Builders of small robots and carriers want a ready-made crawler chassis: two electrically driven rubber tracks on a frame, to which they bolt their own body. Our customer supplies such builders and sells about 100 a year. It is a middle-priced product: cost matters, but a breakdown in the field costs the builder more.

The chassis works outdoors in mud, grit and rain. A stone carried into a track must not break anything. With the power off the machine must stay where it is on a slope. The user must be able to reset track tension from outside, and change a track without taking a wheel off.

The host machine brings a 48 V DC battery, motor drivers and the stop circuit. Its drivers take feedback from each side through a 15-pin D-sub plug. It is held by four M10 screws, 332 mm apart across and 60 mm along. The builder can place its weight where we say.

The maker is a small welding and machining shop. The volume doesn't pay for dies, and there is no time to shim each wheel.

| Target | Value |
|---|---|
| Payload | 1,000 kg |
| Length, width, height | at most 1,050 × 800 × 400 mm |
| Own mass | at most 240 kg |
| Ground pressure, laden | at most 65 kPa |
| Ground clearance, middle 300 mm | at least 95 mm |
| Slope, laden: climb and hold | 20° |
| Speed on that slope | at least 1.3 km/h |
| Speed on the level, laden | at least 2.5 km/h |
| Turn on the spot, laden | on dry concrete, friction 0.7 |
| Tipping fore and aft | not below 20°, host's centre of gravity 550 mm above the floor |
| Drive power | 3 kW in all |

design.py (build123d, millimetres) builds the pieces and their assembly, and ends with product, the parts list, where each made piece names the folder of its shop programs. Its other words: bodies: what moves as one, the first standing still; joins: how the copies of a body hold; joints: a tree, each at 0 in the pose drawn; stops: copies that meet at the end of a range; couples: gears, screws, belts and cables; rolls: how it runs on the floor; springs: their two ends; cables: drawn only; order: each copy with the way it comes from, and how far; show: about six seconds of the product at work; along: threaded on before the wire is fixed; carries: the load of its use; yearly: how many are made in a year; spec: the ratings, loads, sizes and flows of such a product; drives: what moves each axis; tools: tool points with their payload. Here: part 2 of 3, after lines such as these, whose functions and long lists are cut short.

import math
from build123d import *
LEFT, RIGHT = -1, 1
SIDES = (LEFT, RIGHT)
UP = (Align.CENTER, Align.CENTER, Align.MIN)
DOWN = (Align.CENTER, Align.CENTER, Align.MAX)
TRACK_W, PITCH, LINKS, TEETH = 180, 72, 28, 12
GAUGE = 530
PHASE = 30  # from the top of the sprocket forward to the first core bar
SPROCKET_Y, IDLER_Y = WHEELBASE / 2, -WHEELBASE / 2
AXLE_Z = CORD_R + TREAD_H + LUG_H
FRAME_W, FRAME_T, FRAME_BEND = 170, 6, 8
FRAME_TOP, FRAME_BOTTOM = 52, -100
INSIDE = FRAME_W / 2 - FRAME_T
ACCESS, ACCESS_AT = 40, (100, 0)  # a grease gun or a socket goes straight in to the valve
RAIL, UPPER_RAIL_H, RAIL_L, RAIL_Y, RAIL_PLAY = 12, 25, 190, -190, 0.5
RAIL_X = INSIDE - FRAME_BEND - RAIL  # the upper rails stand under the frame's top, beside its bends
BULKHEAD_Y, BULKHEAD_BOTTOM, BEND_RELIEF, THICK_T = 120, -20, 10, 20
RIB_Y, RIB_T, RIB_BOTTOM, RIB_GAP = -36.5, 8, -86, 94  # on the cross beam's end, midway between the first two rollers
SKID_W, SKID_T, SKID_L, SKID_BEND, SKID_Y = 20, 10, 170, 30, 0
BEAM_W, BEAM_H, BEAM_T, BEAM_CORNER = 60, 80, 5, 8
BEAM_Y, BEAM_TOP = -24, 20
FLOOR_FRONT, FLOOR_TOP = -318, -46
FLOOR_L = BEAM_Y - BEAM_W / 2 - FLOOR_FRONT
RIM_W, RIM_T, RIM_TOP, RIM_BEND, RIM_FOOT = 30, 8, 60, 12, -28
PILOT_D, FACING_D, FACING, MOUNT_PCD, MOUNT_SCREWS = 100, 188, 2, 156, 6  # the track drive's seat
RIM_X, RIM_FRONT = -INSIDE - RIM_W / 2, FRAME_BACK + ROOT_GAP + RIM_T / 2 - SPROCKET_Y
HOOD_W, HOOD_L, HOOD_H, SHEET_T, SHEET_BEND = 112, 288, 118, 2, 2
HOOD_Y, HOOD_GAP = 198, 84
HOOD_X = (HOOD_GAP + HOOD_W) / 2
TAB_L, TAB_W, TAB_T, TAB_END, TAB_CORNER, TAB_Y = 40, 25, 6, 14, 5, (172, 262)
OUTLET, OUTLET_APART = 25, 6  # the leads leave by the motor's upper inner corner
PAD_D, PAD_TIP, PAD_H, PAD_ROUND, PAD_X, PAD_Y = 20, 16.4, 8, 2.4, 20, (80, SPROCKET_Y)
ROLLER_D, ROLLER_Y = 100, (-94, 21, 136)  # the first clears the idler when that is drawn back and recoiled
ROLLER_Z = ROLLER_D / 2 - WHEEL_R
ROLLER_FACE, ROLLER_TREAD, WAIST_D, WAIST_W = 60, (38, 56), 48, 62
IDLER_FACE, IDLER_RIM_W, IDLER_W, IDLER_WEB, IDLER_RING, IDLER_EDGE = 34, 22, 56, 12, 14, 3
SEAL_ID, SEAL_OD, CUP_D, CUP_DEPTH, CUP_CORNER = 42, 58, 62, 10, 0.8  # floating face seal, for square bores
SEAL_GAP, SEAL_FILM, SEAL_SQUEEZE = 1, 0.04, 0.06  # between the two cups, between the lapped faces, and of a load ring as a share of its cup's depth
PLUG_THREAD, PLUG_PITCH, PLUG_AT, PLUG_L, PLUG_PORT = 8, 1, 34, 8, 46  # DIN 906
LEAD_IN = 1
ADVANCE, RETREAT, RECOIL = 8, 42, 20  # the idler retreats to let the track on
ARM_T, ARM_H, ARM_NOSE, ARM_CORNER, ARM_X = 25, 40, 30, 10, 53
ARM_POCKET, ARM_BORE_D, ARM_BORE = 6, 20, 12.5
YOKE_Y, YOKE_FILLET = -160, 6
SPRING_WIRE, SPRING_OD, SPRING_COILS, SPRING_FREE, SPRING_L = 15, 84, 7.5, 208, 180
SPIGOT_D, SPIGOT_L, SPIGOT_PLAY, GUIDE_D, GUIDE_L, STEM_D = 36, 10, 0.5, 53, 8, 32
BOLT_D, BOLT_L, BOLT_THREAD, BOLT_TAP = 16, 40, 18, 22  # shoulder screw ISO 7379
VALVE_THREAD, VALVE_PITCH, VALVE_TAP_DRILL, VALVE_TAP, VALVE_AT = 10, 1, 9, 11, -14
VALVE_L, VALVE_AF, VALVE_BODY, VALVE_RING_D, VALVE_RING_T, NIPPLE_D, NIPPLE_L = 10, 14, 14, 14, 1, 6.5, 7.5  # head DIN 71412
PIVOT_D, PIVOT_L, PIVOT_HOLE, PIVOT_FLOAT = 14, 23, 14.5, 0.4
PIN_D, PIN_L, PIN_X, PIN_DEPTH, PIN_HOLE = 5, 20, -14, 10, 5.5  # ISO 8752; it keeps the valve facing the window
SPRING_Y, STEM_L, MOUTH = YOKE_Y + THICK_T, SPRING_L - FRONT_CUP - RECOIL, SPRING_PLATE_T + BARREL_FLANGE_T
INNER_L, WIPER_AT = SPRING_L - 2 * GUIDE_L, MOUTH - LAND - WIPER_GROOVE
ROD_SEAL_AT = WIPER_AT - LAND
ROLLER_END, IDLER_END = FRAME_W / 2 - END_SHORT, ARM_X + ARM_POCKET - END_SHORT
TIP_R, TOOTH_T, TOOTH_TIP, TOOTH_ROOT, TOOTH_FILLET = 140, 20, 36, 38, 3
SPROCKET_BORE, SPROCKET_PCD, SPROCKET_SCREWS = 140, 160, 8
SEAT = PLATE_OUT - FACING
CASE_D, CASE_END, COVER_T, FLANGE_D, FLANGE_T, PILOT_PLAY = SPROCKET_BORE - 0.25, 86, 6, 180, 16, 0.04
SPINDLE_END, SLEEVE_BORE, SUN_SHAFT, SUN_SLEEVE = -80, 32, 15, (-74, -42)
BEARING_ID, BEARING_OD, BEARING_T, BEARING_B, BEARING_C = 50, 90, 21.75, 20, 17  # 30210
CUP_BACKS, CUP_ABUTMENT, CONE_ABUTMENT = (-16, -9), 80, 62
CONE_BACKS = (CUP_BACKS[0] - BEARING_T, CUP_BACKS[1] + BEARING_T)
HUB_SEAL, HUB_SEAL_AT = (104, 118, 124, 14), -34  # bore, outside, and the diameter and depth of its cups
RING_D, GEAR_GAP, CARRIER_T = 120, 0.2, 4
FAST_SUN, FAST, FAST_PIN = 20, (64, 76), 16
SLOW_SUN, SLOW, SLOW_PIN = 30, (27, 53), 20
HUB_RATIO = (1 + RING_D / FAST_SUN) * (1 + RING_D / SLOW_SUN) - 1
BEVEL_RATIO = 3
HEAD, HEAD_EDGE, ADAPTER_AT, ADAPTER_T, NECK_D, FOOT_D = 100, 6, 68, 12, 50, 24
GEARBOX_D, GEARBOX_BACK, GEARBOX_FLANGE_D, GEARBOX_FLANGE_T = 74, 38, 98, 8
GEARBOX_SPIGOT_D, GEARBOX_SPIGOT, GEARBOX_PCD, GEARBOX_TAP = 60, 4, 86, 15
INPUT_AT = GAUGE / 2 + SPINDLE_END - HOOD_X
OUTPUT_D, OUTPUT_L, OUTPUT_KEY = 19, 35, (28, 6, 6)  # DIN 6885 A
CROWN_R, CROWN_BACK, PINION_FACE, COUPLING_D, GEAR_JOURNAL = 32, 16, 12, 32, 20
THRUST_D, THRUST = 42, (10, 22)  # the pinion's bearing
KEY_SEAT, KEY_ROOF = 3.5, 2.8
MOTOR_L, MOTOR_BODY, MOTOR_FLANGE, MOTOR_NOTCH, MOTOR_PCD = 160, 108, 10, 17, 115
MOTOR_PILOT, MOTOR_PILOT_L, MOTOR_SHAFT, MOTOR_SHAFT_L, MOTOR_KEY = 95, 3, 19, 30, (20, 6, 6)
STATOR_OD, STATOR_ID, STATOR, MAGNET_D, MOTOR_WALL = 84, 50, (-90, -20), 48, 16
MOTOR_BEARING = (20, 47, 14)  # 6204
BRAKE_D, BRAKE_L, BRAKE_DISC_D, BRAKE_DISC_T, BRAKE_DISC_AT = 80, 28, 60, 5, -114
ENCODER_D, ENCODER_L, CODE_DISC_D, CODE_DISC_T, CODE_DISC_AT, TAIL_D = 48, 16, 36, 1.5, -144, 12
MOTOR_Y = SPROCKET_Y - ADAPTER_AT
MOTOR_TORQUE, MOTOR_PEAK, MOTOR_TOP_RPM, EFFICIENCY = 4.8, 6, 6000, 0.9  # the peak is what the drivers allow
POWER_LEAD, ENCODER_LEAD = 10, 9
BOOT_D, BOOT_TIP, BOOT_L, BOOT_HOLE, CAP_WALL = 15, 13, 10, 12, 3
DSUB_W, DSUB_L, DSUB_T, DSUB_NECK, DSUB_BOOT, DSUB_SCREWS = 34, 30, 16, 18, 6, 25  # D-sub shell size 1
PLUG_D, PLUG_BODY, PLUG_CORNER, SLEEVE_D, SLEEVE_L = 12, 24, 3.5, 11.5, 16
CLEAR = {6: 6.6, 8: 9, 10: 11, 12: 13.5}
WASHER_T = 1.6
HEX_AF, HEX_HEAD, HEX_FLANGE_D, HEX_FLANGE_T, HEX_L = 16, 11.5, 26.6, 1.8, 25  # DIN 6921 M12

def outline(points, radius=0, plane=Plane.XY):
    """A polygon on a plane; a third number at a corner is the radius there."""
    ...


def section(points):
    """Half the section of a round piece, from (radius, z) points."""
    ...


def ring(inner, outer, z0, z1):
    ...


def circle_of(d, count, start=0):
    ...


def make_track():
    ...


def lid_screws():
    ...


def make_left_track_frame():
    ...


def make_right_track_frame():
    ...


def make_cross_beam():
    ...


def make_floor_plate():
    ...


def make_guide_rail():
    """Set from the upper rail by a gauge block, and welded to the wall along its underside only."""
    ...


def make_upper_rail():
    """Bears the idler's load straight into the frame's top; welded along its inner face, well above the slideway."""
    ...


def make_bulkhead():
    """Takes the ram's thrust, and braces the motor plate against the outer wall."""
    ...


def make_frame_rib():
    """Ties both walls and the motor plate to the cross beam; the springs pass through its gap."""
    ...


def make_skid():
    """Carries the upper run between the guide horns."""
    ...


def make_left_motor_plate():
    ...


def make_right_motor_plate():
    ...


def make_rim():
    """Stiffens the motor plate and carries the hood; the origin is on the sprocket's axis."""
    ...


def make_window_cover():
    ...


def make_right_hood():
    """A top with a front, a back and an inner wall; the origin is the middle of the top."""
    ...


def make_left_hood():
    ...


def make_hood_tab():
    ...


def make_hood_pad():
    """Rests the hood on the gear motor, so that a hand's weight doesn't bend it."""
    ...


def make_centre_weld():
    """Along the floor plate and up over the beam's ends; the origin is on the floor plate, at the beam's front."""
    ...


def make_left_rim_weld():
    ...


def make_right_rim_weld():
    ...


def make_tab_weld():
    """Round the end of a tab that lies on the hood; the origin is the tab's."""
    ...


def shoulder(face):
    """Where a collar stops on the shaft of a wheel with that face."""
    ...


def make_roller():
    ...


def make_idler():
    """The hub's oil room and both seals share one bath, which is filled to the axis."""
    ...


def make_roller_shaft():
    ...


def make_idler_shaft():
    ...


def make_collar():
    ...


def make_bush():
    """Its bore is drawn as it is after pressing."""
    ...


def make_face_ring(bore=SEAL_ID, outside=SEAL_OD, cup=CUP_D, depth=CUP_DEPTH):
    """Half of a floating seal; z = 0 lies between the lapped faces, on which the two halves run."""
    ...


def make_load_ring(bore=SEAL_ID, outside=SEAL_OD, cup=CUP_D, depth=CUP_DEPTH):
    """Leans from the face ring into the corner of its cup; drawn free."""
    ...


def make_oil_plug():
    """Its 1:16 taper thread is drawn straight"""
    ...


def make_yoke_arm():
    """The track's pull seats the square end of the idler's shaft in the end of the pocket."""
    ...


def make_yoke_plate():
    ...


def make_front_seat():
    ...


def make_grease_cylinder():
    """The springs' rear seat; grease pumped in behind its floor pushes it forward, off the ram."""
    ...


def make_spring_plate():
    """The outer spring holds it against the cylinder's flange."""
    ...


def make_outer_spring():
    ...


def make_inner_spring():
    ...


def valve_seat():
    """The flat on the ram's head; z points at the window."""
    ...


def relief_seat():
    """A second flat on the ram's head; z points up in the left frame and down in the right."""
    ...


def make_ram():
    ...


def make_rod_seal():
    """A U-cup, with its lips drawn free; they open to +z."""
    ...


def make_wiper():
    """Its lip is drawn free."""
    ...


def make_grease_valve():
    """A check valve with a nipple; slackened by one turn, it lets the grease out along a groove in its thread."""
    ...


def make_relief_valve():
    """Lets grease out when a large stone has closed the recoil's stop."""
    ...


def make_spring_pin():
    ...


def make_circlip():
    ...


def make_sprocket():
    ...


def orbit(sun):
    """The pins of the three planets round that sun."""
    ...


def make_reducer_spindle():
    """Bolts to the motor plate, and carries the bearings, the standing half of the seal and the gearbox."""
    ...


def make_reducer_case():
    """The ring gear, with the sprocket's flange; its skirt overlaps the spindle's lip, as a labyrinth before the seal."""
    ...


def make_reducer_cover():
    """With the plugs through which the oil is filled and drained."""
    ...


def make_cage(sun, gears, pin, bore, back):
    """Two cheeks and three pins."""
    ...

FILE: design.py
def make_reducer_carrier():
    """Of the slow stage; it stands, splined to the spindle, and sets the bearings."""
    return make_cage(SLOW_SUN, SLOW, SLOW_PIN, BEARING_ID, CONE_BACKS[1])


def make_reducer_spider():
    """The fast stage's carrier, with the slow stage's sun."""
    with BuildPart() as spider:
        add(make_cage(FAST_SUN, FAST, FAST_PIN, SUN_SHAFT + 0.1, FAST[0] - CARRIER_T))
        revolve(ring(SUN_SHAFT + 0.1, SLOW_SUN, SLOW[0], FAST[0] - CARRIER_T), Axis.Z)
    return spider.part


def make_planet(sun, gears, pin):
    with BuildPart() as gear:
        revolve(ring(pin + 0.05, (RING_D - sun) / 2 - 2 * GEAR_GAP, *gears), Axis.Z)
    return gear.part


def make_reducer_sun():
    """Floats between its planets; only its sleeve rides on the gearbox's shaft."""
    (mouth, back), sleeve, floor = SUN_SLEEVE, SLEEVE_BORE / 2 - 1, SPINDLE_END + OUTPUT_L + 1
    with BuildPart() as sun:
        revolve(section([(OUTPUT_D / 2, mouth), (sleeve, mouth), (sleeve, back), (SUN_SHAFT / 2, back), (SUN_SHAFT / 2, FAST[0]), (FAST_SUN / 2, FAST[0]), (FAST_SUN / 2, FAST[1]),
                         (SUN_SHAFT / 2, CASE_END - COVER_T - GEAR_GAP), (0, CASE_END - COVER_T - GEAR_GAP), (0, floor), (OUTPUT_D / 2, floor)]), Axis.Z)
        with Locations((0, 0, mouth)):
            Box(OUTPUT_KEY[1], OUTPUT_D / 2 + KEY_ROOF, floor - mouth, align=(Align.CENTER, Align.MIN, Align.MIN), mode=Mode.SUBTRACT)
    return sun.part


# Taper roller bearing 30210: rollers, raceway angle, lean of the rollers, apex of the cones, apex to roller
ROLLERS, ROLLER_SIZE, RACE_ANGLE, ROLLER_LEAN, APEX, APEX_RUN = 20, 9.4, 16, 14.12, -128, 143.5


def make_bearing_cup():
    slope = math.tan(math.radians(RACE_ANGLE))
    with BuildPart() as cup:
        revolve(section([(0.04 - APEX * slope, 0), (BEARING_OD / 2, 0, 1.5), (BEARING_OD / 2, BEARING_C), (0.04 + (BEARING_C - APEX) * slope, BEARING_C)]), Axis.Z)
    return cup.part


def make_bearing_cone():
    half = math.radians(RACE_ANGLE - ROLLER_LEAN)
    slope, length = math.tan(math.radians(ROLLER_LEAN) - half), 0.68 * BEARING_B
    low, high = BEARING_T - 0.87 * BEARING_B, BEARING_T - 0.19 * BEARING_B
    r_low, r_high = (low - APEX) * slope + 0.1, (high - APEX) * slope + 0.1
    small, large, front = r_low + 0.12 * ROLLER_SIZE, r_high + 0.35 * ROLLER_SIZE, BEARING_T - BEARING_B
    with BuildPart() as cone:
        revolve(section([(BEARING_ID / 2, front), (small, front), (small, low), (r_low, low), (r_high, high), (large, high), (large, BEARING_T), (BEARING_ID / 2, BEARING_T, 1.5)]), Axis.Z)
        with Locations([Rot(0, 0, 360 * k / ROLLERS) * Pos(0, 0, APEX) * Rot(0, ROLLER_LEAN, 0) * Pos(0, 0, APEX_RUN) for k in range(ROLLERS)]):
            Cone((APEX_RUN - length / 2) * math.tan(half), (APEX_RUN + length / 2) * math.tan(half), length)
    return cone.part


def key_seat(floor, z):
    """The floor of a keyway on the +y side of a shaft; x runs along the shaft."""
    return Plane(origin=(0, floor, z), x_dir=(0, 0, 1), z_dir=(0, 1, 0))


def make_key(length, width, height):
    with BuildPart() as key:
        with BuildSketch():
            SlotOverall(length, width)
        extrude(amount=height)
        chamfer(key.faces().filter_by(Axis.Z).edges(), 0.4)
    return key.part


def input_plane(y):
    """Square to the gearbox's input, so far from its output axis; z points at the motor."""
    return Plane(origin=(0, -y, -INPUT_AT), x_dir=(1, 0, 0), z_dir=(0, -1, 0))


def make_gearbox_case():
    back, journal = -INPUT_AT - GEARBOX_BACK, GEAR_JOURNAL / 2 + 0.03
    with BuildPart() as case:
        with BuildSketch(input_plane(ADAPTER_AT)) as square:
            Rectangle(HEAD, HEAD)
            chamfer(square.vertices(), HEAD_EDGE)
        extrude(amount=-ADAPTER_T)
        with Locations(input_plane(0)):
            Cylinder(NECK_D / 2, ADAPTER_AT, align=UP)
        Cylinder(GEARBOX_D / 2, -back, align=DOWN)
        with Locations(Plane.YZ * Pos(0, -INPUT_AT - PAD_X)):
            Cylinder(FOOT_D / 2, HEAD)  # a foot above and below
        Cylinder(GEARBOX_FLANGE_D / 2, GEARBOX_FLANGE_T, align=DOWN)
        Cylinder((GEARBOX_SPIGOT_D - PILOT_PLAY) / 2, GEARBOX_SPIGOT - LEAD_IN / 2, align=UP)
        chamfer(case.edges().sort_by(Axis.Z)[-1], LEAD_IN / 2)
        room = [(CROWN_R + 1, -2 * GEARBOX_FLANGE_T), (CROWN_R + 1, -INPUT_AT - CROWN_BACK - GEAR_GAP)]
        revolve(section([(0, GEARBOX_SPIGOT), (journal, GEARBOX_SPIGOT), (journal, room[0][1]), *room, (journal, room[1][1]), (journal, back + CARRIER_T), (0, back + CARRIER_T)]),
                Axis.Z, mode=Mode.SUBTRACT)
        with Locations(input_plane(ADAPTER_AT)):
            Cylinder(MOTOR_PILOT / 2 + 0.02, MOTOR_PILOT_L + 1, align=DOWN, mode=Mode.SUBTRACT)
            Cylinder(COUPLING_D / 2 + 0.03, ADAPTER_AT - CROWN_R + 4, align=DOWN, mode=Mode.SUBTRACT)
            with Locations((0, 0, 0.03 - THRUST[0])):
                Cylinder(THRUST_D / 2 + 0.03, THRUST[1] - THRUST[0] + 0.06, align=DOWN, mode=Mode.SUBTRACT)
            with Locations(circle_of(MOTOR_PCD, 4, 45)):
                Cylinder(8 / 2, ADAPTER_T, align=DOWN, mode=Mode.SUBTRACT)  # M8
        with Locations(circle_of(GEARBOX_PCD, 4, 45)):
            Cylinder(CLEAR[6] / 2, GEARBOX_FLANGE_T, align=DOWN, mode=Mode.SUBTRACT)
    return case.part


def make_gearbox_pinion():
    """The bevel pinion with the sleeve for the motor's shaft; z = 0 is the motor's flange."""
    heel = ADAPTER_AT - CROWN_R
    mouth, neck = MOTOR_PILOT_L + 2, heel - 2
    with BuildPart() as pinion:
        revolve(section([(MOTOR_SHAFT / 2, mouth), (COUPLING_D / 2, mouth), (COUPLING_D / 2, neck), (CROWN_R / BEVEL_RATIO, neck), (CROWN_R / BEVEL_RATIO, heel),
                         ((CROWN_R - PINION_FACE) / BEVEL_RATIO, heel + PINION_FACE), (0, heel + PINION_FACE), (0, MOTOR_SHAFT_L + 1), (MOTOR_SHAFT / 2, MOTOR_SHAFT_L + 1)]), Axis.Z)
        revolve(ring(COUPLING_D - 2, THRUST_D, *THRUST), Axis.Z)
        Box(MOTOR_KEY[1], MOTOR_SHAFT / 2 + KEY_ROOF, MOTOR_SHAFT_L, align=(Align.CENTER, Align.MIN, Align.MIN), mode=Mode.SUBTRACT)
    return pinion.part


def make_gearbox_wheel():
    """The bevel wheel on the output shaft, with its key."""
    journal, crown, end = GEAR_JOURNAL / 2, -INPUT_AT - CROWN_BACK, -INPUT_AT - GEARBOX_BACK + CARRIER_T + 1
    pitch = [(r, -INPUT_AT - r / BEVEL_RATIO - GEAR_GAP) for r in (CROWN_R - PINION_FACE, CROWN_R)]
    with BuildPart() as wheel:
        revolve(section([(0, OUTPUT_L), (OUTPUT_D / 2 - LEAD_IN / 2, OUTPUT_L), (OUTPUT_D / 2, OUTPUT_L - LEAD_IN / 2), (OUTPUT_D / 2, GEARBOX_SPIGOT), (journal, GEARBOX_SPIGOT),
                         (journal, pitch[0][1]), *pitch, (CROWN_R, crown), (journal, crown), (journal, end), (0, end)]), Axis.Z)
        with Locations(key_seat(OUTPUT_D / 2 - KEY_SEAT, OUTPUT_L - 2 - OUTPUT_KEY[0] / 2)):
            add(make_key(*OUTPUT_KEY))
    return wheel.part


# ---------------------------------------------------------------- servo motor; z = 0 is its flange

def motor_square():
    with BuildSketch() as square:
        Rectangle(HEAD, HEAD)
        with GridLocations(HEAD, HEAD, 2, 2):
            RectangleRounded(2 * MOTOR_NOTCH, 2 * MOTOR_NOTCH, 7, mode=Mode.SUBTRACT)
    return square.sketch


def make_motor_housing():
    bore, seat, width = MOTOR_BEARING
    with BuildPart() as housing:
        with BuildSketch() as flange:
            Rectangle(HEAD, HEAD)
            chamfer(flange.vertices(), HEAD_EDGE)
            with Locations(circle_of(MOTOR_PCD, 4, 45)):
                Circle(CLEAR[8] / 2, mode=Mode.SUBTRACT)
        extrude(amount=-MOTOR_FLANGE)
        extrude(motor_square(), amount=-MOTOR_BODY)
        Cylinder(MOTOR_PILOT / 2, MOTOR_PILOT_L, align=UP)
        for d, z0, z1 in ((bore + 2, -MOTOR_BODY, MOTOR_PILOT_L), (seat, 2 - MOTOR_BODY, -2), (STATOR_OD, MOTOR_WALL - MOTOR_BODY, -MOTOR_WALL)):
            revolve(ring(0, d, z0, z1), Axis.Z, mode=Mode.SUBTRACT)
    return housing.part


def make_motor_stator():
    with BuildPart() as stator:
        revolve(ring(STATOR_ID, STATOR_OD, *STATOR), Axis.Z)
        with PolarLocations((STATOR_ID + STATOR_OD) / 4, 12):
            Box(9, 7, 2 * MOTOR_L, mode=Mode.SUBTRACT)  # winding slots
    return stator.part


def make_motor_rotor():
    """Shaft and key, magnets, brake disc and code disc."""
    tail = -MOTOR_BODY - BRAKE_L
    with BuildPart() as rotor:
        for d, z0, z1 in ((MOTOR_SHAFT, 0, MOTOR_SHAFT_L), (MOTOR_BEARING[0] - 0.04, tail, 0), (MOTOR_BEARING[0] + 6, MOTOR_WALL - MOTOR_BODY + 0.05, -MOTOR_WALL - 0.05), (MAGNET_D, *STATOR),
                          (BRAKE_DISC_D, BRAKE_DISC_AT - BRAKE_DISC_T, BRAKE_DISC_AT), (TAIL_D, CODE_DISC_AT, tail), (CODE_DISC_D, CODE_DISC_AT - CODE_DISC_T, CODE_DISC_AT)):
            revolve(ring(0, d, z0, z1), Axis.Z)
        with Locations(key_seat(MOTOR_SHAFT / 2 - KEY_SEAT, MOTOR_SHAFT_L - 2 - MOTOR_KEY[0] / 2)):
            add(make_key(*MOTOR_KEY))
    return rotor.part


def make_motor_bearing():
    bore, seat, width = MOTOR_BEARING
    with BuildPart() as bearing:
        revolve(ring(bore, seat, -width / 2, width / 2), Axis.Z)
        for way in (-1, 1):
            revolve(ring(bore + 8, seat - 6, way * width / 2, way * (width / 2 - 1)), Axis.Z, mode=Mode.SUBTRACT)  # the shields
    return bearing.part


def make_motor_brake():
    with BuildPart() as brake:
        revolve(ring(MOTOR_BEARING[0] + 2, BRAKE_D, -MOTOR_BODY - BRAKE_L, -MOTOR_BODY), Axis.Z)
        revolve(ring(0, BRAKE_DISC_D + 4, BRAKE_DISC_AT - BRAKE_DISC_T - 0.1, BRAKE_DISC_AT + 0.1), Axis.Z, mode=Mode.SUBTRACT)
    return brake.part


def make_motor_encoder():
    """Reading head and board, round the code disc."""
    face = -MOTOR_BODY - BRAKE_L
    with BuildPart() as encoder:
        revolve(ring(0, ENCODER_D, face - ENCODER_L, face), Axis.Z)
        revolve(ring(0, TAIL_D + 2, CODE_DISC_AT, face), Axis.Z, mode=Mode.SUBTRACT)
        revolve(ring(0, CODE_DISC_D + 2, CODE_DISC_AT - CODE_DISC_T - 1, CODE_DISC_AT + 1), Axis.Z, mode=Mode.SUBTRACT)
    return encoder.part


def outlet(way):
    """Where the power lead (1) or the encoder lead (-1) leaves the cap."""
    return Pos(OUTLET + way * OUTLET_APART, OUTLET - way * OUTLET_APART, -MOTOR_L)


def make_motor_cap():
    with BuildPart() as cap:
        extrude(Pos(0, 0, -MOTOR_BODY) * motor_square(), amount=MOTOR_BODY - MOTOR_L)
        revolve(ring(0, STATOR_OD + 4, CAP_WALL - MOTOR_L, -MOTOR_BODY), Axis.Z, mode=Mode.SUBTRACT)
        with Locations([outlet(way) for way in (-1, 1)]):
            Cylinder(BOOT_HOLE / 2, CAP_WALL, align=UP, mode=Mode.SUBTRACT)
    return cap.part


def make_motor_grommet(lead):
    """Grips the lead against a pull, and carries it through the hood's slot."""
    with BuildPart() as boot:
        revolve(section([(lead / 2, -BOOT_L), (BOOT_TIP / 2, -BOOT_L), (BOOT_D / 2, 0), (BOOT_HOLE / 2, 0), (BOOT_HOLE / 2, CAP_WALL), (BOOT_D / 2, CAP_WALL),
                         (BOOT_TIP / 2, 2 * CAP_WALL), (lead / 2, 2 * CAP_WALL)]), Axis.Z)
    return boot.part


# ---------------------------------------------------------------- plugs; the lead enters at the origin, along +x

def make_encoder_plug():
    front = DSUB_BOOT + DSUB_L
    half = [(DSUB_BOOT, -DSUB_NECK / 2), (DSUB_BOOT + 8, -DSUB_W / 2), (front, -DSUB_W / 2)]
    with BuildPart() as plug:
        extrude(outline(half + [(x, -y) for x, y in reversed(half)], 1.5), amount=DSUB_T / 2, both=True)
        with Locations([(front - 11, 0, way * DSUB_T / 2) for way in (-1, 1)]):
            Box(14, 16, 1.2, mode=Mode.SUBTRACT)  # finger grips
        with Locations(Plane.YZ):
            Cylinder(ENCODER_LEAD / 2 + 1.5, DSUB_BOOT, align=UP)
            with Locations([(way * DSUB_SCREWS / 2, 0, 0) for way in (-1, 1)]):
                with Locations((0, 0, DSUB_BOOT - 2)):
                    Cylinder(3, 10, align=UP)  # thumb screws
                with Locations((0, 0, front)):
                    Cylinder(1.4, 5, align=UP)
        extrude(outline([(-7.6, -4.2), (7.6, -4.2), (9, 4.2), (-9, 4.2)], 2, Plane.YZ.offset(front)), amount=6)  # the keyed shell
    return plug.part


def make_power_plug():
    with BuildPart() as plug:
        with BuildSketch(Plane.YZ.offset(SLEEVE_L)):
            RectangleRounded(PLUG_D, PLUG_D, PLUG_CORNER)
        extrude(amount=PLUG_BODY)
        with Locations(Plane.YZ):
            Cylinder(SLEEVE_D / 2, SLEEVE_L, align=UP)
            with Locations((0, PLUG_D / 2, SLEEVE_L + PLUG_BODY)):
                Box(2, 2, PLUG_BODY / 2, align=DOWN)  # the key
            for contact, places in ((4, circle_of(6, 3, 90)), (1.5, circle_of(9, 3, 30)[:2])):  # phases, brake
                with Locations([(x, y, SLEEVE_L + PLUG_BODY) for x, y in places]):
                    Cylinder(contact / 2, PLUG_BODY / 2, align=DOWN, mode=Mode.SUBTRACT)
    return plug.part


# ---------------------------------------------------------------- fasteners

def make_hexagon(across, height):
    corner = across / math.sqrt(3)
    bevel = (corner - across / 2) * math.tan(math.radians(30))
    with BuildPart() as head:
        with BuildSketch():
            RegularPolygon(across / 2, 6, major_radius=False)
        extrude(amount=height)
        revolve(section([(0, 0), (across / 2 - 0.1, 0), (corner + 0.1, bevel), (corner + 0.1, height - bevel), (across / 2 - 0.1, height), (0, height)]), Axis.Z, mode=Mode.INTERSECT)
    return head.part


def make_hex_bolt(d, length, across, height):
    with BuildPart() as bolt:
        Cylinder(d / 2, length, align=DOWN)
        chamfer(bolt.edges().sort_by(Axis.Z)[0], 0.6)
        add(make_hexagon(across, height))
    return bolt.part


def make_socket_screw(d, length, head_d, height, key, dome=0):
    with BuildPart() as screw:
        Cylinder(d / 2, length, align=DOWN)
        chamfer(screw.edges().sort_by(Axis.Z)[0], 0.6)
        Cylinder(head_d / 2, height, align=UP)
        fillet(screw.edges().filter_by(GeomType.CIRCLE).sort_by(Axis.Z)[-1], dome or d / 10)
        with BuildSketch(Plane.XY.offset(height)):
            RegularPolygon(key / 2, 6, major_radius=False)
        extrude(amount=-0.55 * height, mode=Mode.SUBTRACT)
    return screw.part


def make_shoulder_screw():
    with BuildPart() as screw:
        with Locations((0, 0, BOLT_L)):
            add(make_socket_screw(BOLT_D, BOLT_L, 24, 10, 8))
        revolve(section([(0, 0), (4.8, 0), (4.8, -4), (6, -4), (6, 1 - BOLT_THREAD), (5, -BOLT_THREAD), (0, -BOLT_THREAD)]), Axis.Z)
    return screw.part


def make_flange_bolt():
    with BuildPart() as bolt:
        add(make_hex_bolt(12, HEX_L, HEX_AF, HEX_HEAD))
        revolve(section([(0, 0), (HEX_FLANGE_D / 2, 0), (HEX_FLANGE_D / 2, HEX_FLANGE_T), (HEX_AF / 2 - 0.5, 2.5 * HEX_FLANGE_T), (0, 2.5 * HEX_FLANGE_T)]), Axis.Z)
    return bolt.part


def make_washer(bore, outside, thickness):
    with BuildPart() as washer:
        revolve(ring(bore, outside, 0, thickness), Axis.Z)
    return washer.part


# ---------------------------------------------------------------- places

def unit(side):
    """The middle of a track unit, on its axle line."""
    return Pos(side * GAUGE / 2, 0, AXLE_Z)


def axle(side, y, z=0, way=1):
    """An axle of a track unit; z points outboard, or inboard with way = -1."""
    return unit(side) * Pos(0, y, z) * Rot(0, 90 * side * way, 0)


def drive(side, out=0):
    return axle(side, SPROCKET_Y) * Pos(0, 0, out)


def driven(side, out=0):
    """On the reducer's case, turned so that a tooth stands in each window of the track."""
    return drive(side, out) * Rot(0, 0, side * (PHASE + PITCH / 2) / PITCH * 360 / TEETH)


def aft(side, y):
    """On the tensioner's line; z points aft."""
    return unit(side) * Pos(0, y, 0) * Rot(-90, 0, 0)


def ram_place(side):
    """Against the bulkhead; x points outboard."""
    return aft(side, BULKHEAD_Y) * Rot(0, 0, 90 - 90 * side)


def across(side, y, thickness):
    """A plate that stands across the track frame, its middle at y; x points outboard."""
    return unit(side) * Pos(0, y, 0) * Rot(0, 0, 90 - 90 * side) * Rot(90, 0, 0) * Pos(0, 0, -thickness / 2)


def motor(side):
    return Pos(side * HOOD_X, MOTOR_Y, AXLE_Z) * Rot(-90, 0, 0) * Rot(0, 0, -135 - 45 * side)


def planet(side, sun, k):
    return drive(side) * Pos(*orbit(sun)[k])


WHEELS = [(side, y, z, face, end) for side in SIDES for y, z, face, end in
          [(IDLER_Y, 0, IDLER_FACE, IDLER_END)] + [(y, ROLLER_Z, ROLLER_FACE, ROLLER_END) for y in ROLLER_Y]]
WHEEL_ENDS = [(axle(side, y, z, way), face, end) for side, y, z, face, end in WHEELS for way in (1, -1)]
ROLLER_ENDS = [axle(side, y, ROLLER_Z, way) * Pos(0, 0, FRAME_W / 2) for side in SIDES for y in ROLLER_Y for way in (1, -1)]
SEAL_HALVES = (Rot(180, 0, 0), Rot())  # the one that lies inward along its axle, and the one that lies outward
WHEEL_SEALS = [place * Pos(0, 0, face + SEAL_GAP / 2) * half for place, face, _ in WHEEL_ENDS for half in SEAL_HALVES]
HUB_SEALS = [drive(side, HUB_SEAL_AT) * half for side in SIDES for half in SEAL_HALVES]
TABS = [unit(side) * Pos(side * RIM_X, y, RIM_TOP) * Rot(0, 0, 90 - 90 * side) for side in SIDES for y in TAB_Y]
HOOD_Z = AXLE_Z + RIM_TOP
POWER_PLUGS = [Pos(x, y, HOOD_Z + PLUG_D / 2) * Rot(0, 0, turn) for x, y, turn in ((-153, 288, 75), (-102, 282, 88))]
ENCODER_PLUGS = [Pos(x, y, HOOD_Z + DSUB_T / 2) * Rot(0, 0, turn) for x, y, turn in ((118, 228, 155), (122, 288, 135))]

if __name__ == "__main__":
    track, rail, upper_rail, bulkhead, rib, skid, rim = make_track(), make_guide_rail(), make_upper_rail(), make_bulkhead(), make_frame_rib(), make_skid(), make_rim()
    window_cover, hood_tab, hood_pad, tab_weld = make_window_cover(), make_hood_tab(), make_hood_pad(), make_tab_weld()
    idler, roller, idler_shaft, roller_shaft = make_idler(), make_roller(), make_idler_shaft(), make_roller_shaft()
    collar, bush, face_ring, load_ring, oil_plug = make_collar(), make_bush(), make_face_ring(), make_load_ring(), make_oil_plug()
    yoke_arm, yoke_plate, front_seat, spring_plate = make_yoke_arm(), make_yoke_plate(), make_front_seat(), make_spring_plate()
    cylinder, ram, rod_seal, wiper, valve, relief_valve = make_grease_cylinder(), make_ram(), make_rod_seal(), make_wiper(), make_grease_valve(), make_relief_valve()
    outer_spring, inner_spring, spring_pin, circlip, sprocket = make_outer_spring(), make_inner_spring(), make_spring_pin(), make_circlip(), make_sprocket()
    spindle, case, cover, carrier, spider, sun = make_reducer_spindle(), make_reducer_case(), make_reducer_cover(), make_reducer_carrier(), make_reducer_spider(), make_reducer_sun()
    slow_planet, fast_planet, cup, cone = make_planet(SLOW_SUN, SLOW, SLOW_PIN), make_planet(FAST_SUN, FAST, FAST_PIN), make_bearing_cup(), make_bearing_cone()
    hub_face_ring, hub_load_ring = make_face_ring(*HUB_SEAL), make_load_ring(*HUB_SEAL)
    gearbox, pinion, bevel_wheel = make_gearbox_case(), make_gearbox_pinion(), make_gearbox_wheel()
    motor_housing, stator, rotor, motor_bearing = make_motor_housing(), make_motor_stator(), make_motor_rotor(), make_motor_bearing()
    brake, encoder, cap, encoder_plug, power_plug = make_motor_brake(), make_motor_encoder(), make_motor_cap(), make_encoder_plug(), make_power_plug()
    power_grommet, encoder_grommet = make_motor_grommet(POWER_LEAD), make_motor_grommet(ENCODER_LEAD)
    roller_bolt, shoulder_screw = make_flange_bolt(), make_shoulder_screw()
    idler_screw, reducer_screw, sprocket_screw = make_socket_screw(12, 30, 18, 12, 10), make_socket_screw(12, 35, 18, 12, 10), make_socket_screw(10, 35, 16, 10, 8)
    motor_screw, gearbox_screw = make_socket_screw(8, 20, 13, 8, 6), make_socket_screw(6, 20, 10, 6, 5)
    hood_screw, cover_screw = make_socket_screw(8, 16, 13, 8, 6), make_socket_screw(6, 8, 10.5, 3.3, 4, dome=2.7)
    washer, valve_ring = make_washer(8.4, 16, WASHER_T), make_washer(VALVE_THREAD + 0.2, VALVE_RING_D, VALVE_RING_T)
    flip = Rot(180, 0, 0)

    assembly = Compound(children=[
        unit(LEFT) * make_left_track_frame(),  # Left track frame-1
        unit(RIGHT) * make_right_track_frame(),  # Right track frame-1
        Pos(0, BEAM_Y, AXLE_Z + BEAM_TOP - BEAM_H / 2) * make_cross_beam(),  # Cross beam-1
        Pos(0, FLOOR_FRONT, AXLE_Z + FLOOR_TOP - FRAME_T) * make_floor_plate(),  # Floor plate-1
        Pos(0, FLOOR_FRONT + FLOOR_L, AXLE_Z + FLOOR_TOP) * make_centre_weld(),  # Centre weld-1
        *[unit(s) * Pos(x * (INSIDE - RAIL / 2), RAIL_Y, -ARM_H / 2 - RAIL_PLAY) * rail for s in SIDES for x in (-1, 1)],  # Guide rail
        *[unit(s) * Pos(x * (RAIL_X + RAIL / 2), RAIL_Y, FRAME_TOP - FRAME_T) * upper_rail for s in SIDES for x in (-1, 1)],  # Upper rail
        *[across(s, BULKHEAD_Y + THICK_T / 2, THICK_T) * bulkhead for s in SIDES],  # Bulkhead
        *[across(s, RIB_Y, RIB_T) * rib for s in SIDES],  # Frame rib
        *[unit(s) * Pos(0, SKID_Y, FRAME_TOP) * skid for s in SIDES],  # Skid
        drive(LEFT, -INSIDE) * Rot(0, 0, -90) * make_left_motor_plate(),  # Left motor plate-1
        drive(RIGHT, -INSIDE) * Rot(0, 0, 90) * make_right_motor_plate(),  # Right motor plate-1
        *[unit(s) * Pos(s * RIM_X, SPROCKET_Y, 0) * rim for s in SIDES],  # Rim
        unit(LEFT) * make_left_rim_weld(),  # Left rim weld-1
        unit(RIGHT) * make_right_rim_weld(),  # Right rim weld-1
        *[unit(s) * Pos((s * (FRAME_W + SHEET_T) - SHEET_T) / 2, *ACCESS_AT) * Plane.YZ.location * window_cover for s in SIDES],  # Window cover
        *[axle(s, y, z) * Pos(0, 0, FRAME_W / 2 + SHEET_T) * cover_screw for s in SIDES for y, z in lid_screws()],  # Cover screw
        Pos(-HOOD_X, HOOD_Y, HOOD_Z) * make_left_hood(),  # Left hood-1
        Pos(HOOD_X, HOOD_Y, HOOD_Z) * make_right_hood(),  # Right hood-1
        *[place * hood_tab for place in TABS],  # Hood tab
        *[place * tab_weld for place in TABS],  # Tab weld
        *[place * Pos(0, 0, TAB_T) * washer for place in TABS],  # Hood washer
        *[place * Pos(0, 0, TAB_T + WASHER_T) * hood_screw for place in TABS],  # Hood screw
        *[Pos(s * (HOOD_X - PAD_X), y, HOOD_Z - SHEET_T) * hood_pad for s in SIDES for y in PAD_Y],  # Hood pad
        *[unit(s) * Rot(90 - 90 * s, 0, 0) * track for s in SIDES],  # Track
        *[axle(s, IDLER_Y) * idler for s in SIDES],  # Idler
        *[axle(s, IDLER_Y) * idler_shaft for s in SIDES],  # Idler shaft
        *[axle(s, y, ROLLER_Z) * roller for s in SIDES for y in ROLLER_Y],  # Roller
        *[axle(s, y, ROLLER_Z) * roller_shaft for s in SIDES for y in ROLLER_Y],  # Roller shaft
        *[place * Pos(0, 0, face - CUP_DEPTH) * bush for place, face, _ in WHEEL_ENDS],  # Bush
        *[place * Pos(0, 0, shoulder(face)) * collar for place, face, _ in WHEEL_ENDS],  # Collar
        *[place * face_ring for place in WHEEL_SEALS],  # Face ring
        *[place * load_ring for place in WHEEL_SEALS],  # Load ring
        *[axle(s, y, z) * Pos(0, 0, end - PLUG_AT) * oil_plug for s, y, z, _, end in WHEELS],  # Oil plug
        *[place * roller_bolt for place in ROLLER_ENDS],  # Roller bolt
        *[axle(s, IDLER_Y, 0, way) * Pos(0, 0, ARM_X) * yoke_arm for s in SIDES for way in (1, -1)],  # Yoke arm
        *[axle(s, IDLER_Y, 0, way) * Pos(0, 0, ARM_X + ARM_T - ARM_BORE) * idler_screw for s in SIDES for way in (1, -1)],  # Idler screw
        *[aft(s, YOKE_Y) * yoke_plate for s in SIDES],  # Yoke plate
        *[aft(s, SPRING_Y) * front_seat for s in SIDES],  # Front seat
        *[aft(s, SPRING_Y) * outer_spring for s in SIDES],  # Outer spring
        *[aft(s, SPRING_Y + GUIDE_L) * inner_spring for s in SIDES],  # Inner spring
        *[aft(s, SPRING_Y + SPRING_L) * cylinder for s in SIDES],  # Grease cylinder
        *[aft(s, SPRING_Y + SPRING_L) * spring_plate for s in SIDES],  # Spring plate
        *[aft(s, SPRING_Y + SPRING_L + ROD_SEAL_AT) * flip * rod_seal for s in SIDES],  # Rod seal
        *[aft(s, SPRING_Y + SPRING_L + WIPER_AT) * wiper for s in SIDES],  # Wiper
        *[aft(s, SPRING_Y + SPRING_L - STEM_L) * flip * shoulder_screw for s in SIDES],  # Shoulder screw
        *[ram_place(s) * ram for s in SIDES],  # Ram
        *[ram_place(s) * Pos(PIN_X, 0, -PIN_DEPTH) * spring_pin for s in SIDES],  # Spring pin
        *[ram_place(s) * valve_seat().location * valve_ring for s in SIDES],  # Valve ring
        *[ram_place(s) * valve_seat().location * Pos(0, 0, VALVE_RING_T) * valve for s in SIDES],  # Grease valve
        *[ram_place(s) * relief_seat().location * relief_valve for s in SIDES],  # Relief valve
        *[aft(s, BULKHEAD_Y + THICK_T + PIVOT_FLOAT) * circlip for s in SIDES],  # Circlip
        *[drive(s) * spindle for s in SIDES],  # Reducer spindle
        *[driven(s) * case for s in SIDES],  # Reducer case
        *[driven(s) * cover for s in SIDES],  # Reducer cover
        *[drive(s, back) * turn * cup for s in SIDES for back, turn in zip(CUP_BACKS, (flip, Rot()))],  # Bearing cup
        *[drive(s, back) * turn * cone for s in SIDES for back, turn in zip(CUP_BACKS, (flip, Rot()))],  # Bearing cone
        *[place * hub_face_ring for place in HUB_SEALS[::2]],  # Reducer standing ring
        *[place * hub_face_ring for place in HUB_SEALS[1::2]],  # Reducer turning ring
        *[place * hub_load_ring for place in HUB_SEALS],  # Reducer load ring
        *[drive(s) * carrier for s in SIDES],  # Reducer carrier
        *[planet(s, SLOW_SUN, k) * slow_planet for s in SIDES for k in range(3)],  # Reducer planet
        *[drive(s) * spider for s in SIDES],  # Reducer spider
        *[planet(s, FAST_SUN, k) * fast_planet for s in SIDES for k in range(3)],  # Reducer fast planet
        *[drive(s) * sun for s in SIDES],  # Reducer sun
        *[drive(s, -INSIDE) * Pos(x, y) * flip * reducer_screw for s in SIDES for x, y in circle_of(MOUNT_PCD, MOUNT_SCREWS)],  # Reducer screw
        *[driven(s) * sprocket for s in SIDES],  # Sprocket
        *[driven(s, TOOTH_T / 2) * Pos(x, y) * sprocket_screw for s in SIDES for x, y in circle_of(SPROCKET_PCD, SPROCKET_SCREWS)],  # Sprocket screw
        *[drive(s, SPINDLE_END) * gearbox for s in SIDES],  # Gearbox case
        *[drive(s, SPINDLE_END) * bevel_wheel for s in SIDES],  # Gearbox wheel
        *[motor(s) * pinion for s in SIDES],  # Gearbox pinion
        *[drive(s, SPINDLE_END - GEARBOX_FLANGE_T) * Pos(x, y) * flip * gearbox_screw for s in SIDES for x, y in circle_of(GEARBOX_PCD, 4, 45)],  # Gearbox screw
        *[motor(s) * motor_housing for s in SIDES],  # Motor housing
        *[motor(s) * stator for s in SIDES],  # Motor stator
        *[motor(s) * rotor for s in SIDES],  # Motor rotor
        *[motor(s) * Pos(0, 0, z) * motor_bearing for s in SIDES for z in (MOTOR_BEARING[2] / 2 - MOTOR_WALL, MOTOR_WALL - MOTOR_BODY - MOTOR_BEARING[2] / 2)],  # Motor bearing
        *[motor(s) * brake for s in SIDES],  # Motor brake
        *[motor(s) * encoder for s in SIDES],  # Motor encoder
        *[motor(s) * cap for s in SIDES],  # Motor cap
        *[motor(s) * outlet(1) * power_grommet for s in SIDES],  # Power grommet
        *[motor(s) * outlet(-1) * encoder_grommet for s in SIDES],  # Encoder grommet
        *[motor(s) * Pos(x, y, -MOTOR_FLANGE) * flip * motor_screw for s in SIDES for x, y in circle_of(MOTOR_PCD, 4, 45)],  # Motor screw
        *[place * power_plug for place in POWER_PLUGS],  # Power plug

        *[place * encoder_plug for place in ENCODER_PLUGS],  # Encoder plug
    ])


# ---------------------------------------------------------------- product

def made(name, material, finish):
    return {name: {"folder": name.lower().replace(" ", "_"), "material": material, "finish": finish}}


def bought(name, material, finish, grams, threads=(), **more):
    return {"bought": name, "material": material, "finish": finish, "grams": grams, **({"threads": threads} if threads else {}), **more}


def thread(male, d, pitch, start, end):
    return {"male": male, "d": d, "pitch": pitch, "from": list(start), "to": list(end)}


BLACK, STEEL, ZINC = "#1b1c1f gloss paint", "ground steel", "zinc steel"
S235, S355, DC01 = "mild steel S235", "structural steel S355", "steel DC01"
MOTOR = ("brushless servo motor 48 V 1.5 kW, 4.8 N m to 3000 rpm and constant power to 6000 rpm, interior magnets, frame 100, "
         "with 24 V spring brake 6 N m, thermistor and encoder 2500 lines")
REDUCER = "planetary track drive reducer 34:1 with turning case, 600 N m rated, 1000 N m peak, taper roller bearings, floating face seal, filled with oil"
GEARBOX = "spiral bevel gearbox 3:1 for motor frame 100, 25 N m rated, 45 N m peak, 6000 rpm, keyed output 19"
FACE_SEAL = "floating face seal 42 x 58 x 21 for square bores of 62: two lapped rings of chilled iron, two NBR load rings"
FILLER = "MAG filler wire ISO 14341 G3Si1, melted in as a fillet weld"

pieces = {
    **made("Left track frame", S235, BLACK), **made("Right track frame", S235, BLACK), **made("Cross beam", S355, BLACK), **made("Floor plate", S355, BLACK),
    **made("Guide rail", S235, BLACK), **made("Upper rail", S235, BLACK), **made("Bulkhead", S355, BLACK), **made("Frame rib", S355, BLACK), **made("Skid", S355, BLACK),
    **made("Left motor plate", S355, BLACK), **made("Right motor plate", S355, BLACK), **made("Rim", S355, BLACK),
    **made("Left hood", DC01, BLACK), **made("Right hood", DC01, BLACK), **made("Hood tab", S355, BLACK), **made("Window cover", DC01, BLACK),
    **made("Idler", "alloy steel 42CrMo4", BLACK), **made("Roller", "ductile iron", BLACK), **made("Collar", "steel C45", ZINC),
    **made("Idler shaft", "steel C45", STEEL), **made("Roller shaft", "steel C45", STEEL),
    **made("Yoke arm", S355, BLACK), **made("Yoke plate", S355, BLACK), **made("Front seat", S355, BLACK), **made("Spring plate", S355, BLACK),
    **made("Outer spring", "spring steel", BLACK), **made("Inner spring", "spring steel", BLACK), **made("Grease cylinder", "steel C45", BLACK),
    **made("Ram", "steel C45", "chrome"), **made("Sprocket", "alloy steel 42CrMo4", BLACK),
    "Centre weld": bought(FILLER, "mild steel", BLACK, 100),
    "Left rim weld": bought(FILLER, "mild steel", BLACK, 8),
    "Right rim weld": bought(FILLER, "mild steel", BLACK, 8),
    "Tab weld": bought(FILLER, "mild steel", BLACK, 1.7),
    "Track": bought("rubber track belt 180 x 72 x 28, with forged cores and steel cords", "rubber NR", "#47484c rubber", 18000),
    "Bush": bought("flanged sintered bush 25 x 32 x 25, flange 39 x 3.5", "sintered bronze", "bronze", 61),
    "Face ring": bought(FACE_SEAL, "chilled cast iron, 60 HRC", STEEL, 45),
    "Load ring": bought(FACE_SEAL, "rubber NBR", "black rubber", 6),
    "Oil plug": bought("taper screw plug DIN906 M8x1, steel, hexagon socket 4", "steel", "blackened steel", 2.5, [thread(True, PLUG_THREAD, PLUG_PITCH, (0, 0, 0), (0, 0, -PLUG_L))]),
    "Rod seal": bought("hydraulic rod seal 25 x 33 x 6, polyurethane u-cup, 400 bar", "TPU rubber, 93 Shore A", "blue plastic", 2.1),
    "Wiper": bought("rod wiper ring 25 x 33 x 4 / 6.5, nbr", "rubber NBR", "black rubber", 1.7),
    "Grease valve": bought("track adjuster grease valve M10x1, hexagon 14, 400 bar", "steel", ZINC, 24, [thread(True, VALVE_THREAD, VALVE_PITCH, (0, 0, 0), (0, 0, -VALVE_L))]),
    "Valve ring": bought("flat sealing ring DIN 7603 10 x 14 x 1, copper, for M10", "copper, annealed", "copper", 0.6),
    "Relief valve": bought("grease relief valve M10x1 with sealing edge, hexagon 14, set to 340 bar", "steel", ZINC, 30, [thread(True, VALVE_THREAD, VALVE_PITCH, (0, 0, 0), (0, 0, -VALVE_L))]),
    "Spring pin": bought("slotted spring pin ISO 8752 5 x 20, heavy duty", "spring steel", "blackened steel", 1.8),
    "Circlip": bought("shaft circlip DIN 471 14 x 1, groove 13.4 x 1.1", "spring steel", "blackened steel", 0.7, flexible=True),
    "Hood pad": bought("self-adhesive rubber foot 20 x 8", "rubber EPDM", "black rubber", 2),
    "Shoulder screw": bought("shoulder screw 16 x 40, M12, ISO 7379, 12.9", "alloy steel 12.9", "blackened steel", 108, [thread(True, 12, 1.75, (0, 0, -4), (0, 0, -BOLT_THREAD))]),
    "Reducer spindle": bought(REDUCER, "ductile iron", BLACK, 4400,
                              [thread(False, 12, 1.75, (x, y, SEAT), (x, y, SEAT + FLANGE_T)) for x, y in circle_of(MOUNT_PCD, MOUNT_SCREWS)]
                              + [thread(False, 6, 1, (x, y, SPINDLE_END), (x, y, SPINDLE_END + GEARBOX_TAP)) for x, y in circle_of(GEARBOX_PCD, 4, 45)]),
    "Reducer case": bought(REDUCER, "ductile iron", BLACK, 5700,
                           [thread(False, 10, 1.5, (x, y, -TOOTH_T / 2), (x, y, -TOOTH_T / 2 - FLANGE_T)) for x, y in circle_of(SPROCKET_PCD, SPROCKET_SCREWS)]),
    "Reducer cover": bought(REDUCER, "ductile iron", BLACK, 520),
    "Bearing cup": bought(REDUCER, "bearing steel 100Cr6", STEEL, 178),
    "Bearing cone": bought(REDUCER, "bearing steel 100Cr6", STEEL, 362),
    "Reducer standing ring": bought(REDUCER, "chilled cast iron, 60 HRC", STEEL, 130),
    "Reducer turning ring": bought(REDUCER, "chilled cast iron, 60 HRC", STEEL, 130),
    "Reducer load ring": bought(REDUCER, "rubber NBR", "black rubber", 19),
    "Reducer carrier": bought(REDUCER, "steel", STEEL, 1000),
    "Reducer planet": bought(REDUCER, "steel", STEEL, 255),
    "Reducer spider": bought(REDUCER, "steel", STEEL, 530),
    "Reducer fast planet": bought(REDUCER, "steel", STEEL, 165),
    "Reducer sun": bought(REDUCER, "steel", STEEL, 290),
    "Gearbox case": bought(GEARBOX, "aluminium", "black paint", 1100,
                           [thread(False, 8, 1.25, (x, -ADAPTER_AT, z - INPUT_AT), (x, ADAPTER_T - ADAPTER_AT, z - INPUT_AT)) for x, z in circle_of(MOTOR_PCD, 4, 45)]),
    "Gearbox wheel": bought(GEARBOX, "steel", STEEL, 530),
    "Gearbox pinion": bought(GEARBOX, "steel", STEEL, 200),
    "Motor housing": bought(MOTOR, "aluminium", "black paint", 1350),
    "Motor stator": bought(MOTOR, "electrical steel", "copper", 1980),
    "Motor rotor": bought(MOTOR, "steel", STEEL, 1340),
    "Motor bearing": bought(MOTOR, "bearing steel 100Cr6", STEEL, 105),
    "Motor brake": bought(MOTOR, "steel", "blackened steel", 850),
    "Motor encoder": bought(MOTOR, "PC", "green plastic", 60),
    "Motor cap": bought(MOTOR, "aluminium", "black paint", 450),
    "Power grommet": bought(MOTOR, "rubber NBR", "black rubber", 2),
    "Encoder grommet": bought(MOTOR, "rubber NBR", "black rubber", 2),
    "Encoder plug": bought("D-sub plug, 15 pins, with hood and thumb screws", "ABS", "#b9babc plastic", 25),
    "Power plug": bought("keyed motor plug, 3 + 2 poles, 60 V 45 A, 90 A for 10 s, with heat-shrink sleeve", "PA6", "#8d8e90 plastic", 12),
    # Every screw goes in with thread locker, and the oil plugs with thread sealant
    "Roller bolt": bought("hex flange bolt M12 x 25, class 8.8, zinc plated, DIN 6921", "steel, class 8.8", ZINC, 46, [thread(True, 12, 1.75, (0, 0, -3.5), (0, 0, -HEX_L))]),
    "Idler screw": {"bought": "ISO4762 M12x30"},
    "Reducer screw": {"bought": "ISO4762 M12x35", "finish": "blackened steel"},
    "Sprocket screw": {"bought": "ISO4762 M10x35", "finish": "blackened steel"},
    "Gearbox screw": {"bought": "ISO4762 M6x20"},
    "Motor screw": {"bought": "ISO4762 M8x20"},
    "Hood screw": {"bought": "ISO4762 M8x16", "finish": "blackened steel"},
    "Hood washer": {"bought": "ISO7089 M8", "finish": "blackened steel"},
    "Cover screw": {"bought": "ISO7380 M6x8", "finish": "blackened steel"},
}
RATIO = BEVEL_RATIO * HUB_RATIO
X, Y = [1, 0, 0], [0, 1, 0]
bodies, joins, joints, couples, stops, springs, drives = {"frame": []}, [], [], [], [], [], []
welding, fitting, finishing, tracks = [], [], [], []


def put(copies, way=None, travel=None):
    return {"put": copies, **({"from": way, "travel": travel} if way else {})}


def wheel_steps(wheel, shaft, k, side):
    """Wheel k of WHEELS with its bushes, shaft, seals and collars; it is filled with oil before the plug goes in."""
    steps, ends = [put([wheel])], ((2 * k + 1, [side, 0, 0]), (2 * k + 2, [-side, 0, 0]))
    steps += [put([f"Bush-{e}"], way, 40) for e, way in ends] + [put([shaft], X, 170)]
    for e, way in ends:
        steps += [put([f"Face ring-{half}", f"Load ring-{half}"], way, 40) for half in (2 * e - 1, 2 * e)] + [put([f"Collar-{e}"], way, 40)]
        joins.extend([[f"Bush-{e}", wheel, "press"], [f"Collar-{e}", shaft, "press"]])
    return steps + [put([f"Oil plug-{k + 1}"], [side, 0, 0], 45)]


for n, (side, name) in enumerate(((LEFT, "left"), (RIGHT, "right"))):
    def all_of(piece, count):
        return [f"{piece}-{n * count + k + 1}" for k in range(count)]

    def one(piece):
        return f"{piece}-{n + 1}"

    def hinge(what, on, place, axis):
        joints.append({"name": f"{name} {what}", "type": "hinge", "on": on, "moves": f"{name} {what}", "at": list(place.position), "axis": axis})

    frame, plate, hood = (f"{name.title()} {piece}-1" for piece in ("track frame", "motor plate", "hood"))
    out, inward, up, down, ahead, behind = [side, 0, 0], [-side, 0, 0], [0, 0, 1], [0, 0, -1], [0, -1, 0], Y
    rails, upper_rails, arms, tabs, tab_welds = (all_of(piece, 2) for piece in ("Guide rail", "Upper rail", "Yoke arm", "Hood tab", "Tab weld"))
    cups, cones, slow_planets, fast_planets = all_of("Bearing cup", 2), all_of("Bearing cone", 2), all_of("Reducer planet", 3), all_of("Reducer fast planet", 3)
    bushes, face_rings, load_rings = all_of("Bush", 8), all_of("Face ring", 16), all_of("Load ring", 16)
    hub_rings, rim_weld = [one("Reducer standing ring"), one("Reducer turning ring"), *all_of("Reducer load ring", 2)], f"{name.title()} rim weld-1"

    joins += [[copy, frame, "weld"] for copy in [*rails, *upper_rails, one("Bulkhead"), one("Frame rib"), one("Skid"), one("Rim"), rim_weld, plate, "Cross beam-1", "Floor plate-1"]]
    joins += [[copy, plate, "weld"] for copy in (one("Rim"), one("Bulkhead"), one("Frame rib"))]
    joins += [[copy, one("Yoke plate"), "weld"] for copy in [*arms, one("Front seat")]] + [[copy, hood, "weld"] for copy in tabs + tab_welds]

    joins += [[pad, hood, "glue"] for pad in all_of("Hood pad", 2)] + [[one("Circlip"), one("Ram"), "snap"], [one("Spring pin"), one("Ram"), "press"]]
    joins += [[one("Power plug"), "Left hood-1", "rests"], [one("Encoder plug"), "Right hood-1", "rests"]]  # until they go into the host's drivers

    # Motor, gearbox, reducer and sprocket
    bodies[f"{name} drive"] = [one("Reducer case"), one("Reducer cover"), one("Sprocket"), *all_of("Sprocket screw", SPROCKET_SCREWS), *cups, *hub_rings[1::2]]
    bodies[f"{name} spider"], bodies[f"{name} sun"] = [one("Reducer spider")], [one("Reducer sun"), one("Gearbox wheel")]
    bodies[f"{name} rotor"] = [one("Motor rotor"), one("Gearbox pinion")]
    hinge("drive", "frame", drive(side), X)
    hinge("spider", "frame", drive(side, sum(SLOW) / 2), X)
    hinge("sun", "frame", drive(side, SPINDLE_END), X)
    hinge("rotor", "frame", motor(side), Y)
    slow_ratio, fast_ratio = 2 * RING_D / (RING_D - SLOW_SUN), 2 * RING_D / (RING_D - FAST_SUN) * (1 + RING_D / SLOW_SUN)
    for what, on, copies, sun_d, gears, ratio in (("planet", "frame", slow_planets, SLOW_SUN, SLOW, slow_ratio), ("fast planet", f"{name} spider", fast_planets, FAST_SUN, FAST, fast_ratio)):
        for k, copy in enumerate(copies):
            bodies[f"{name} {what} {k + 1}"] = [copy]
            hinge(f"{what} {k + 1}", on, planet(side, sun_d, k) * Pos(0, 0, sum(gears) / 2), X)
            couples.append({"follows": f"{name} {what} {k + 1}", "drive": f"{name} drive", "ratio": ratio, "between": [copy, one("Reducer case")], "unit": True})
    couples += [{"follows": f"{name} spider", "drive": f"{name} planet 1", "ratio": -RING_D / SLOW_SUN / slow_ratio, "between": [one("Reducer spider"), slow_planets[0]], "unit": True},
                {"follows": f"{name} sun", "drive": f"{name} fast planet 1", "ratio": -HUB_RATIO / fast_ratio, "between": [one("Reducer sun"), fast_planets[0]], "unit": True},
                {"follows": f"{name} rotor", "drive": f"{name} sun", "ratio": -side * BEVEL_RATIO, "between": [one("Gearbox pinion"), one("Gearbox wheel")], "unit": True}]
    drives.append({"joint": f"{name} drive", "by": [one("Motor stator"), one("Motor rotor")], "rated": round(MOTOR_TORQUE * RATIO * EFFICIENCY),
                   "peak": round(MOTOR_PEAK * RATIO * EFFICIENCY), "speed": round(MOTOR_TOP_RPM * 6 / RATIO), "brake": True})

    bodies[f"{name} spring pack"] = [one(piece) for piece in ("Grease cylinder", "Rod seal", "Wiper", "Spring plate", "Shoulder screw")]
    bodies[f"{name} yoke"] = (arms + all_of("Idler screw", 2) + [one(piece) for piece in ("Yoke plate", "Front seat", "Outer spring", "Inner spring", "Idler shaft")]
                              + all_of("Oil plug", 4)[:1] + all_of("Collar", 8)[:2] + face_rings[1:4:2] + load_rings[1:4:2])
    front, seat = list(aft(side, SPRING_Y).position), list(aft(side, SPRING_Y + SPRING_L).position)
    # The grease behind the valve keeps the setting, and the taut track ends the run forward
    joints += [{"name": f"{name} tension", "type": "slide", "on": "frame", "moves": f"{name} spring pack", "at": seat, "axis": Y, "range": [-ADVANCE, RETREAT], "holds_by": "load"},
               {"name": f"{name} recoil", "type": "slide", "on": f"{name} spring pack", "moves": f"{name} yoke", "at": front, "axis": Y, "range": [0, RECOIL]}]
    stops += [{"joint": f"{name} tension", "at": RETREAT, "between": [one("Grease cylinder"), one("Ram")]},
              {"joint": f"{name} recoil", "at": 0, "between": [one("Front seat"), one("Shoulder screw")]},
              {"joint": f"{name} recoil", "at": RECOIL, "between": [one("Front seat"), one("Grease cylinder")]}]
    for copy, step in ((one("Outer spring"), 0), (one("Inner spring"), GUIDE_L)):  # the inner one is wound left-handed
        springs.append({"copy": copy, "from": [f"{name} yoke", list(aft(side, SPRING_Y + step).position)], "to": [f"{name} spring pack", list(aft(side, SPRING_Y + SPRING_L - step).position)]})

    # The track turns the idler and the rollers
    wheels = [("idler", f"{name} yoke", one("Idler"), axle(side, IDLER_Y))]
    wheels += [(f"roller {k + 1}", "frame", copy, axle(side, y, ROLLER_Z)) for k, (copy, y) in enumerate(zip(all_of("Roller", 3), ROLLER_Y))]
    for k, (what, on, copy, place) in enumerate(wheels):
        bodies[f"{name} {what}"] = [copy] + bushes[2 * k:2 * k + 2] + face_rings[4 * k:4 * k + 4:2] + load_rings[4 * k:4 * k + 4:2]
        hinge(what, on, place, X)
        couples.append({"follows": f"{name} {what}", "drive": f"{name} drive", "between": [copy, one("Sprocket")], "belt": one("Track")})

    welding += [
        {"group": f"{name} frame", "steps": [
            put([frame]), put(upper_rails, down, 160), put(rails, ahead, 240), put([one("Frame rib")], down, 160), put([plate], behind, 220), put([one("Bulkhead")], down, 160),
            put([one("Rim")], inward, 40), put([rim_weld], ahead, 20), put([one("Skid")], up, 30)]},
        {"group": f"{name} yoke", "steps": [put([one("Yoke plate")]), put(arms, ahead, 40), put([one("Front seat")], behind, 30)]}]
    fitting += [
        {"group": f"{name} ram", "steps": [put([one("Ram")]), put([one("Spring pin")], behind, 35), put([one("Relief valve")], [0, 0, -side], 40)]},
        {"put": [f"@{name} ram"], "path": [[0, -30, 0], [0, 0, -130]]}, put([one("Circlip")], behind, 10),
        {"group": f"{name} idler wheel", "steps": wheel_steps(one("Idler"), one("Idler shaft"), 4 * n, side)},
        {"group": f"{name} cylinder", "steps": [
            put([one("Grease cylinder")]), put([one("Rod seal")], behind, 25), put([one("Wiper")], behind, 15), put([one("Spring plate")], ahead, 140)]},
        # A press holds the springs together while the shoulder screw goes in
        {"group": f"{name} tensioner", "steps": [
            put([f"@{name} yoke"]), put([one("Inner spring")], behind, 60), put([one("Outer spring")], behind, 200), put([f"@{name} cylinder"], behind, 130),
            put([one("Shoulder screw")], ahead, 130), put([f"@{name} idler wheel"], ahead, 80),
            *[put([copy], way, 45) for copy, way in zip(all_of("Idler screw", 2), (out, inward))]]},
        put([f"@{name} tensioner"], ahead, 420), put([one("Valve ring")], out, 80), put([one("Grease valve")], out, 90)]  # the air has left by the valve's hole
    fitting += [
        {"group": f"{name} reducer", "steps": [
            put([one(f"Reducer {part}") for part in ("spindle", "case", "cover", "carrier", "spider", "sun")] + cups + cones + hub_rings + slow_planets + fast_planets)]},
        put([f"@{name} reducer"], out, 40), put(all_of("Reducer screw", MOUNT_SCREWS), inward, 70),
        put([one("Sprocket")], out, 110), put(all_of("Sprocket screw", SPROCKET_SCREWS), out, 120),
        {"group": f"{name} motor", "steps": [
            put([one(f"Motor {part}") for part in ("housing", "stator", "rotor", "brake", "encoder", "cap")] + all_of("Motor bearing", 2) + [one("Power grommet"), one("Encoder grommet")])]},
        {"group": f"{name} gear motor", "steps": [
            put([one(f"Gearbox {part}") for part in ("case", "wheel", "pinion")]), put([f"@{name} motor"], ahead, 45), put(all_of("Motor screw", 4), ahead, 170)]},
        {"put": [f"@{name} gear motor"], "path": [[-side * 70, 0, 0], [0, 0, 200]]},  # on flange sealant, which keeps the reducer's oil in
        put(all_of("Gearbox screw", 4), inward, 170)]
    for k, (wheel, shaft) in enumerate(zip(all_of("Roller", 3), all_of("Roller shaft", 3))):
        fitting += [{"group": f"{name} roller wheel {k + 1}", "steps": wheel_steps(wheel, shaft, 4 * n + k + 1, side)}, put([f"@{name} roller wheel {k + 1}"], down, 90)]
    fitting += [put(all_of("Roller bolt", 6)[first::2], way, 40) for first, way in ((0, out), (1, inward))]
    finishing += [
        {"group": f"{name} hood", "steps": [put([hood]), put(tabs, up, 20), put(tab_welds, up, 20), put(all_of("Hood pad", 2), down, 120)]},
        put([f"@{name} hood"], up, 140), put(all_of("Hood washer", 2), up, 15), put(all_of("Hood screw", 2), up, 25)]
    # The endless track is hooked over the sprocket and levered over the drawn-back idler
    tracks += [{"put": [one("Track")], "in_place": "wound"}, put([one("Window cover")], out, 20), put(all_of("Cover screw", 2), out, 20)]

joins += [["Floor plate-1", "Cross beam-1", "weld"], ["Centre weld-1", "Floor plate-1", "weld"]]
# Between welding and fitting the motor plates are faced and bored, and the frame is painted with its seats and threads masked
order = [*welding, put(["Cross beam-1"]), put(["@left frame"], [-1, 0, 0], 50), put(["@right frame"], X, 50), put(["Floor plate-1"], [0, 0, 1], 130),
         put(["Centre weld-1"], [0, 0, 1], 130), *fitting, *finishing, *tracks, put(["Power plug-1", "Power plug-2", "Encoder plug-1", "Encoder plug-2"], [0, 0, 1], 30)]


def lead(d, side, way, way_points, plug):
    """From the motor's cap through its grommet and a loose loop to its plug."""
    start = (motor(side) * outlet(way)).position
    points = [start, start - Vector(0, BOOT_L, 0), *map(Vector, way_points), plug.position]
    ways = [Vector(0, -1, 0)] * 2 + [((b - a).normalized() + (c - b).normalized()).normalized() for a, b, c in zip(points[1:], points[2:], points[3:])] + [plug.x_axis.direction]
    return {"d": d, "finish": "#58595b plastic", "through": [["frame", list(p), list(w)] for p, w in zip(points, ways)]}
